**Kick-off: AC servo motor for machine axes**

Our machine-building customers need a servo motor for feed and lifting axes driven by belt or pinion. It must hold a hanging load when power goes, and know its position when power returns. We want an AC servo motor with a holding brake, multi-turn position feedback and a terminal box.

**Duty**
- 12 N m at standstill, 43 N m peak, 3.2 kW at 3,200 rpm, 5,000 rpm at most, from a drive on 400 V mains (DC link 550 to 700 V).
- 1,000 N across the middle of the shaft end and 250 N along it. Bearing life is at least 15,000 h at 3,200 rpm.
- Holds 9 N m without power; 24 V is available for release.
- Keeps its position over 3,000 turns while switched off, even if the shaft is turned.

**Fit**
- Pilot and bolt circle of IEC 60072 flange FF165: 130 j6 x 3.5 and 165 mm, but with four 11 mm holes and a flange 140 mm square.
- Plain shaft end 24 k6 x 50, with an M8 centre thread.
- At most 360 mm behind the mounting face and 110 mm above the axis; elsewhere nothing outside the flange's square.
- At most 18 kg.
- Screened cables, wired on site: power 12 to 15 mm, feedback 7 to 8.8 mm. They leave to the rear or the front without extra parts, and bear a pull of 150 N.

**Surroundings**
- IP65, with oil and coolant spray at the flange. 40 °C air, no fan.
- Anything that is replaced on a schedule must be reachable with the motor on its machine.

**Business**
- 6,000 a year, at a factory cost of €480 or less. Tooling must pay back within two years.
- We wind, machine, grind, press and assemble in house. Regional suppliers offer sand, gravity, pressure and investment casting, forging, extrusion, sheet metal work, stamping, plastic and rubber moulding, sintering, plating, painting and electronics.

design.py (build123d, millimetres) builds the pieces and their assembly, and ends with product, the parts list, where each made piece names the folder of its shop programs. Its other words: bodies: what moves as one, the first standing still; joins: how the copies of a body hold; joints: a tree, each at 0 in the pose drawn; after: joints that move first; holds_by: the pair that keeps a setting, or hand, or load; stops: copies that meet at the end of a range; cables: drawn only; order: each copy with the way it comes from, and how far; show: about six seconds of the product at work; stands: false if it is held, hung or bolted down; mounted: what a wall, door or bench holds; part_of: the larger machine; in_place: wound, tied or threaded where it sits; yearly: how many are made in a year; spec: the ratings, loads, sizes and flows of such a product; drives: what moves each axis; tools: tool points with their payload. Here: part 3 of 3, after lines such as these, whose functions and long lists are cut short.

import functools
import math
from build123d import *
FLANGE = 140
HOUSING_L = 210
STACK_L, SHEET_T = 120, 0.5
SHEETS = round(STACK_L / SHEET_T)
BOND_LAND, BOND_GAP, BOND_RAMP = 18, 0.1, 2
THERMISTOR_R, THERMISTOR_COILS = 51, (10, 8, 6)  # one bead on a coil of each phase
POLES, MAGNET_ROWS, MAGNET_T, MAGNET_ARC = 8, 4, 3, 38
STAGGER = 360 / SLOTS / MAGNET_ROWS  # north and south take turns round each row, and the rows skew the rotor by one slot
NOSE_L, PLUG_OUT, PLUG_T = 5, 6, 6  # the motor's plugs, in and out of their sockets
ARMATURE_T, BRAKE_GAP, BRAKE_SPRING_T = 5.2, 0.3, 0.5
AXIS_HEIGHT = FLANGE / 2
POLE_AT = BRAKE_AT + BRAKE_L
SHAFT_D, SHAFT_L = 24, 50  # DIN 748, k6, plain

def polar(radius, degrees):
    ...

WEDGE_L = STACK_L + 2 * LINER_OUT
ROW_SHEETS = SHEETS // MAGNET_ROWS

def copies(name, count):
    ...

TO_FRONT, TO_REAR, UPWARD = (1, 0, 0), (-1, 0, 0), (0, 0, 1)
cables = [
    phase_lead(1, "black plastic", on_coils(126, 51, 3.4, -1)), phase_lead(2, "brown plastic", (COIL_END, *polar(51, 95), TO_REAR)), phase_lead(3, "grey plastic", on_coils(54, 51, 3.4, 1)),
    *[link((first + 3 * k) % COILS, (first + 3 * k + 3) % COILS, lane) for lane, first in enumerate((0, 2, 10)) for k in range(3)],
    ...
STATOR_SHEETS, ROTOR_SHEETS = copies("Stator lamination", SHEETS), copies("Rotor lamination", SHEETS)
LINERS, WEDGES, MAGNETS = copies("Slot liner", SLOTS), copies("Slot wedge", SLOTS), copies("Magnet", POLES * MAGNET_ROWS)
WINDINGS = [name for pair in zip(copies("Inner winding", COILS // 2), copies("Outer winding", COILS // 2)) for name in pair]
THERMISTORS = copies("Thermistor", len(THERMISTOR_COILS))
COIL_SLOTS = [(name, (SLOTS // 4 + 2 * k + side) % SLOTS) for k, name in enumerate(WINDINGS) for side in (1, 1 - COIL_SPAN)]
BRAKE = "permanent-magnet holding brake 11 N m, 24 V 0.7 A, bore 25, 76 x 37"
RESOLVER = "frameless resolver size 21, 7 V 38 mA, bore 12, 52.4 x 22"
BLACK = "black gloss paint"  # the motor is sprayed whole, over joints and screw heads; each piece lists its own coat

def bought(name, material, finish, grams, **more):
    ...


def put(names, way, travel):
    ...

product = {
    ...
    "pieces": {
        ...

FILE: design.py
        "Shaft seal": bought("rotary shaft seal 30 x 42 x 7, type AS, fkm, stainless spring", "rubber FKM", "black rubber", 10.5),
        "Housing O-ring": {"bought": "ORING 125x2", "finish": "black rubber"},
        "Cover O-ring": {"bought": "ORING 100x2", "finish": "black rubber"},
        "Bore circlip": bought("bore circlip DIN 472 47 x 1.75, groove 49.5 x 1.85", "spring steel", "blackened spring steel", 6.5, flexible=True),
        "Bearing circlip": bought("shaft circlip DIN 471 20 x 1.2, groove 19 x 1.3", "spring steel", "blackened spring steel", 1.3, flexible=True),
        "Hub circlip": bought("shaft circlip DIN 471 25 x 1.2, groove 23.9 x 1.3", "spring steel", "blackened spring steel", 1.9, flexible=True),
        "Key": bought("parallel key DIN6885 A 8 x 7 x 20, steel C45", "steel C45", "bright steel", 8),
        "Core key": bought("key steel DIN 6880 4 x 4, 120 long", "steel C45", "bright steel", 15),
        "Dowel": {"bought": "ISO2338 3x10"},
        "Brake shim": bought("shim ring 25 x 35 x 0.5, steel, DIN 988", "steel", "bright steel", 1.8),
        "Bearing shim": bought("shim ring 37 x 47 x 0.5, steel, DIN 988", "steel", "bright steel", 2.6),
        "Brake body": bought(BRAKE, "steel", "zinc steel", 400),
        "Brake coil": bought(BRAKE, "copper, potted", "copper", 80),
        "Brake armature": bought(BRAKE, "steel", "nitrided grey steel", 140),
        "Brake spring": bought(BRAKE, "spring steel", "blackened spring steel", 9),
        "Brake hub": bought(BRAKE, "aluminium", "aluminium", 66),
        "Resolver stator": bought(RESOLVER, "laminations and copper in a steel case", "bright steel", 160),
        "Resolver rotor": bought(RESOLVER, "laminations and copper", "copper", 70),
        "Resolver clamp": bought("servo mount cleat 12 x 3.5 for M3", "stainless steel 303", "bright steel", 2.6),
        "Resolver nut": {"bought": "ISO4035 M10x0.75"},
        "Drive header": bought("board header 10 poles, 2 mm, side entry, keyed, 2 A", "PA66, tinned brass", "white plastic", 0.8),
        "Drive plug": bought("crimp plug 10 poles, 2 mm, keyed, 2 A", "PA66, tinned bronze", "white plastic", 0.5),
        "Resolver header": bought("board header 6 poles, 2 mm, side entry, keyed, 2 A", "PA66, tinned brass", "white plastic", 0.5),
        "Resolver plug": bought("crimp plug 6 poles, 2 mm, keyed, 2 A", "PA66, tinned bronze", "white plastic", 0.3),
        "Cell holder": bought("board holder for a 1/2 AA cell", "PA66, nickel-plated steel", "black plastic", 3),
        "Cell": bought("primary lithium cell ER14250S, 1/2 AA, high-temperature type to 150 C, 3.6 V 0.8 Ah", "steel", "#6a3d9a plastic", 9),
        "Power socket": bought("angled panel socket 4 poles, 6.35 mm, keyed, snap-in, 630 V 32 A", "PA66 V0, brass", "green plastic", 9),
        "Brake socket": bought("angled panel socket 4 poles, 2.5 mm, keyed, snap-in, 160 V 4 A", "PA66 V0, brass", "green plastic", 3),
        "Feedback socket": bought("angled panel socket 10 poles, 3 mm, keyed, snap-in, 50 V 2 A", "PA66 V0, brass", "black plastic", 3),
        "Winding plug": bought("crimp plug 3 poles, 6.35 mm, keyed, locking, 630 V 32 A", "PA66 V0, tinned copper", "green plastic", 3),
        "Thermistor plug": bought("crimp plug 2 poles, 2.5 mm, key A, locking, 160 V 4 A", "PA66 V0, tinned bronze", "white plastic", 0.4),
        "Brake plug": bought("crimp plug 2 poles, 2.5 mm, key B, locking, 160 V 4 A", "PA66 V0, tinned bronze", "red plastic", 0.4),
        "Earth lug": bought("crimp ring terminal M4, bare, 1.5-2.5 mm2", "copper, tinned", "tin", 0.8),
        "Lock washer": bought("spring lock washer M4, DIN 127 B, 4.1 x 7.6 x 0.9", "spring steel", "zinc steel", 0.2),
        "Housing screw": {"bought": "ISO7045 M5x16", "finish": BLACK},
        "Cover screw": {"bought": "ISO7045 M4x12", "finish": BLACK},
        "Lid screw": {"bought": "ISO7045 M3x20", "finish": BLACK},
        "Entry screw": {"bought": "ISO7045 M4x12", "finish": BLACK},
        "Clamp screw": {"bought": "ISO7045 M3x8"},
        "Board screw": {"bought": "ISO7045 M3x8"},
        "Carrier screw": {"bought": "ISO7045 M3x8"},
        "Earth screw": {"bought": "ISO7045 M4x8"},
        "Cable clamp screw": {"bought": "ISO7045 M4x12"},
        "Brake screw": {"bought": "ISO4762 M4x12"},
    },
    "bodies": {
        "stator": ["Housing-1"],
        "rotor": ["Shaft-1", "Core key-1", *ROTOR_SHEETS, *MAGNETS, *copies("Balancing plate", 2), "Bandage-1", "Front bearing inner ring-1", "Rear bearing inner ring-1", "Bearing circlip-1",
                  "Hub circlip-1", *copies("Brake shim", 2), "Key-1", "Brake hub-1", "Brake spring-1", "Resolver rotor-1", "Resolver nut-1"],
        "armature": ["Brake armature-1"],
    },
    "joins": [
        *[[a, b, "glue"] for stack in (STATOR_SHEETS, ROTOR_SHEETS) for a, b in zip(stack, stack[1:])],  # bonding varnish
        *[[STATOR_SHEETS[k], "Housing-1", "glue" if BOND_LAND < k * SHEET_T < STACK_L - BOND_LAND else "press"] for k in range(15, SHEETS, 30)],
        *[[name, STATOR_SHEETS[SHEETS // 2], "glue"] for name in LINERS],
        *[[name, LINERS[slot], "glue"] for name, slot in COIL_SLOTS],  # impregnating varnish, as for wedges, tapes and thermistors
        *[[wedge, liner, "glue"] for wedge, liner in zip(WEDGES, LINERS)],
        *[[tape, name, "glue"] for tape in copies("Coil tape", 2) for name in WINDINGS[1::2]],
        *[[bead, WINDINGS[k], "glue"] for bead, k in zip(THERMISTORS, THERMISTOR_COILS)],
        *[[piece, "Shaft-1", "press"] for piece in [*ROTOR_SHEETS[::30], *copies("Balancing plate", 2), "Front bearing inner ring-1", "Rear bearing inner ring-1"]],
        *[[name, ROTOR_SHEETS[k // POLES * ROW_SHEETS + ROW_SHEETS // 2], "glue"] for k, name in enumerate(MAGNETS)],
        *[["Bandage-1", name, "glue"] for name in MAGNETS],
        ["Shaft seal-1", "Housing-1", "press"],  # drawn as fitted; free, its rubber case is 0.25 over the seat and its lip 1 under the shaft
        ["Dowel-1", "Housing-1", "press"],
        # medium-strength thread locker, which a driver undoes
        *[[name, "Rear housing-1", "glue"] for name in [*copies("Brake screw", 3), *copies("Clamp screw", 3), *copies("Board screw", 4), *copies("Carrier screw", 4)]],
        *[[name, "Housing-1", "glue"] for name in copies("Housing screw", 4)],
        ["Resolver nut-1", "Shaft-1", "glue"],
        *[[name, "Rear housing-1", "snap"] for name in ("Lead grommet-1", "Feedback grommet-1")],
        ["Bore circlip-1", "Rear housing-1", "snap"],
        ["Bearing circlip-1", "Shaft-1", "snap"],
        ["Hub circlip-1", "Shaft-1", "snap"],
        *[[name, "Feedback board-1", "solder"] for name in ("Drive header-1", "Resolver header-1", *copies("Cell holder", 2))],
        *[[f"{name} plug-1", f"{name} header-1", "press"] for name in ("Drive", "Resolver")],  # their contacts and friction locks hold them, and a hand pulls them
        *[[f"{name} plug-1", f"{socket} socket-1", "press"] for name, socket in (("Winding", "Power"), ("Thermistor", "Brake"), ("Brake", "Brake"))],  # likewise
        ["Cell-1", "Cell holder-1", "snap"],
        *[[name, "Terminal carrier-1", "snap"] for name in ("Power socket-1", "Brake socket-1", "Feedback socket-1")],
    ],
    "joints": [
        {"name": "shaft", "type": "hinge", "on": "stator", "moves": "rotor", "at": [0, 0, AXIS_HEIGHT], "axis": [1, 0, 0], "after": {"brake": BRAKE_GAP}},
        # unpowered, the body's magnet holds the armature on its poles
        {"name": "brake", "type": "slide", "on": "rotor", "moves": "armature", "at": [POLE_AT, 0, AXIS_HEIGHT], "axis": [1, 0, 0], "range": [0, BRAKE_GAP], "holds_by": ["Brake armature-1", "Brake body-1"]},
    ],
    "stops": [{"joint": "brake", "at": 0, "between": ["Brake armature-1", "Brake body-1"]}, {"joint": "brake", "at": BRAKE_GAP, "between": ["Brake armature-1", "Brake spring-1"]}],
    "drives": [
        {"joint": "shaft", "by": ["Inner winding-1", "Magnet-1"], "rated": 12, "peak": 43, "speed": 5000 * 6, "brake": True},
    ],
    "tools": [{"on": "Shaft-1", "at": [SHAFT_L / 2, 0, AXIS_HEIGHT], "payload_kg": 100}],
    "cables": cables,
    "order": [
        {"put": ["Housing-1"]},
        put("Dowel-1", TO_REAR, 12),
        {"group": "stator pack", "steps": [
            *[put(sheet, TO_REAR, 2) for sheet in STATOR_SHEETS],
            put(LINERS, TO_REAR, WEDGE_L + 2),
            *[{"put": [name], "in_place": "wound"} for name in WINDINGS[1::2] + WINDINGS[::2]],  # wound on a former and drawn in through the slots' mouths
            put(WEDGES, TO_REAR, WEDGE_L + 30),
            *[{"put": [name], "in_place": "wound"} for name in copies("Coil tape", 2)],
            put(THERMISTORS, TO_REAR, 5),
        ]},
        put("@stator pack", TO_REAR, HOUSING_L),
        put("Wave washer-1", TO_REAR, HOUSING_L),
        {"group": "core", "steps": [put(sheet, TO_REAR, 2) for sheet in ROTOR_SHEETS]},

        {"group": "rear end", "steps": [
            {"put": ["Rear housing-1"]},
            put(["Brake body-1", "Brake coil-1"], TO_FRONT, 45),
            put("Lead guard-1", TO_FRONT, 45),
            put(copies("Brake screw", 3), TO_FRONT, 50),
            put("Housing O-ring-1", TO_FRONT, 8),
        ]},
        {"group": "rotor pack", "steps": [
            {"put": ["Shaft-1"]},
            put("Balancing plate-1", TO_REAR, 260),
            put("Core key-1", UPWARD, 6),
            put("@core", TO_REAR, 260),
            put("Balancing plate-2", TO_REAR, 130),
            # the magnets go between the nibs unmagnetised, and are magnetised under the cured bandage
            *[put(name, (0, *polar(1, k % POLES * 360 / POLES + k // POLES * STAGGER)), 4) for k, name in enumerate(MAGNETS)],
            {"put": ["Bandage-1"], "in_place": "wound"},
            put(["Front bearing inner ring-1", "Front bearing outer ring-1"], TO_FRONT, 85),
            put("Brake shim-1", TO_REAR, 90),
            put("Key-1", UPWARD, 10),
            put(["Brake hub-1", "Brake spring-1", "Brake armature-1"], TO_REAR, 90),
            put("Brake shim-2", TO_REAR, 65),
            put("Hub circlip-1", TO_REAR, 65),
            # The rear end is tried on a slip-fit setting bearing first. The brake lies open toward the rotor: a dial on the armature's rim reads the gap as the coil
            # is switched, and the shims are changed by hand. Only then is the 6204 pressed in, with the shaft's end on the press's table
            put("@rear end", TO_REAR, 95),
            put(["Rear bearing inner ring-1", "Rear bearing outer ring-1"], TO_REAR, 65),
            put("Bearing shim-1", TO_REAR, 52),
            put(["Bore circlip-1", "Bearing circlip-1"], TO_REAR, 52),
        ]},
        # It goes in between centres, the front one reaching through the seal's seat, against the magnets' pull. 40 mm short of home,
        # the stator's two plugs are laid over the guard and taken up through the lead way, where the brake's plug stands already
        put("@rotor pack", TO_REAR, 270),
        put(copies("Housing screw", 4), TO_REAR, 100),
        put(["Resolver rotor-1", "Resolver stator-1"], TO_REAR, 48),
        put("Resolver nut-1", TO_REAR, 25),
        put(copies("Resolver clamp", 3), TO_REAR, 38),
        put(copies("Clamp screw", 3), TO_REAR, 44),
        {"group": "board", "steps": [
            {"put": ["Feedback board-1"]},
            put(["Drive header-1", "Resolver header-1", *copies("Cell holder", 2)], TO_REAR, 5),
            put("Cell-1", TO_REAR, 15),
        ]},
        put("@board", TO_REAR, 16),
        put(copies("Board screw", 4), TO_REAR, 24),
        put(["Lead grommet-1", "Feedback grommet-1"], UPWARD, 24),
        put("Terminal carrier-1", UPWARD, 12),
        put(["Power socket-1", "Brake socket-1", "Feedback socket-1"], UPWARD, 16),
        *[{"put": [f"{name} plug-1"], "path": [[NOSE_L + 0.5, 0, 0], [0, 0, 10]]} for name in ("Winding", "Thermistor", "Brake")],
        put(copies("Carrier screw", 4), UPWARD, 20),
        # the feedback socket's cable goes down through the slit in its grommet, plug first
        {"put": ["Drive plug-1"], "path": [[0, 0, 6], [-16, 0, 0]]},
        {"put": ["Resolver plug-1"], "path": [[0, 0, -6], [-16, 0, 0]]},
        {"group": "cover", "steps": [{"put": ["Rear cover-1"]}, put("Cover O-ring-1", TO_FRONT, 8)]},
        put("@cover", TO_REAR, 12),
        put(copies("Cover screw", 4), TO_REAR, 16),
        put("Earth lug-1", UPWARD, 15),
        put("Lock washer-1", UPWARD, 15),
        put("Earth screw-1", UPWARD, 20),
        put("Frame gasket-1", UPWARD, 15),
        put("Box frame-1", UPWARD, 15),
        put("Lid gasket-1", UPWARD, 10),
        {"group": "lid", "steps": [{"put": ["Lid-1"]}, put("Cable clamp-1", (0, 0, -1), 8), put("Cable clamp screw-1", (0, 0, -1), 16)]},
        put("@lid", UPWARD, 10),
        put(copies("Lid screw", 4), UPWARD, 40),
        put("Gland block-1", TO_REAR, 6),
        put(["Power cable blank-1", "Cable blank-1"], TO_REAR, 8),
        put("Entry plate-1", TO_REAR, 6),
        put(copies("Entry screw", 2), TO_REAR, 16),
        put("Shaft seal-1", TO_FRONT, 60),
    ],
    "show": [
        {"move": {"brake": BRAKE_GAP}, "seconds": 0.5},
        {"move": {"shaft": 90}, "seconds": 1.2},
        {"move": {"shaft": 450}, "seconds": 2.6, "steady": True},
        {"move": {"shaft": 360}, "seconds": 1.2},
        {"move": {"brake": 0}, "seconds": 0.5},
    ],
    "stands": False,
    "mounted": ["Housing-1"],
    "part_of": "servo axis of a machine",
    "spec": {
        "size": [375, FLANGE, 169.5],
        "grams": 14600,
        "mates": [["Housing-1", "PCD 165"], ["Shaft-1", "M8"]],
        "volts": 400, "watts": 3200, "ip": 65,  # the drive's mains, and the power at the shaft at 3,200 rpm
        "loads": [{"on": "Shaft-1", "newtons": 1000, "way": [0, 0, -1], "at": [SHAFT_L / 2, 0, AXIS_HEIGHT]}, {"on": "Shaft-1", "newtons": 250, "way": [-1, 0, 0], "at": [SHAFT_L, 0, AXIS_HEIGHT]},
                  {"joint": "shaft", "newton_metres": 43}],
    },
}
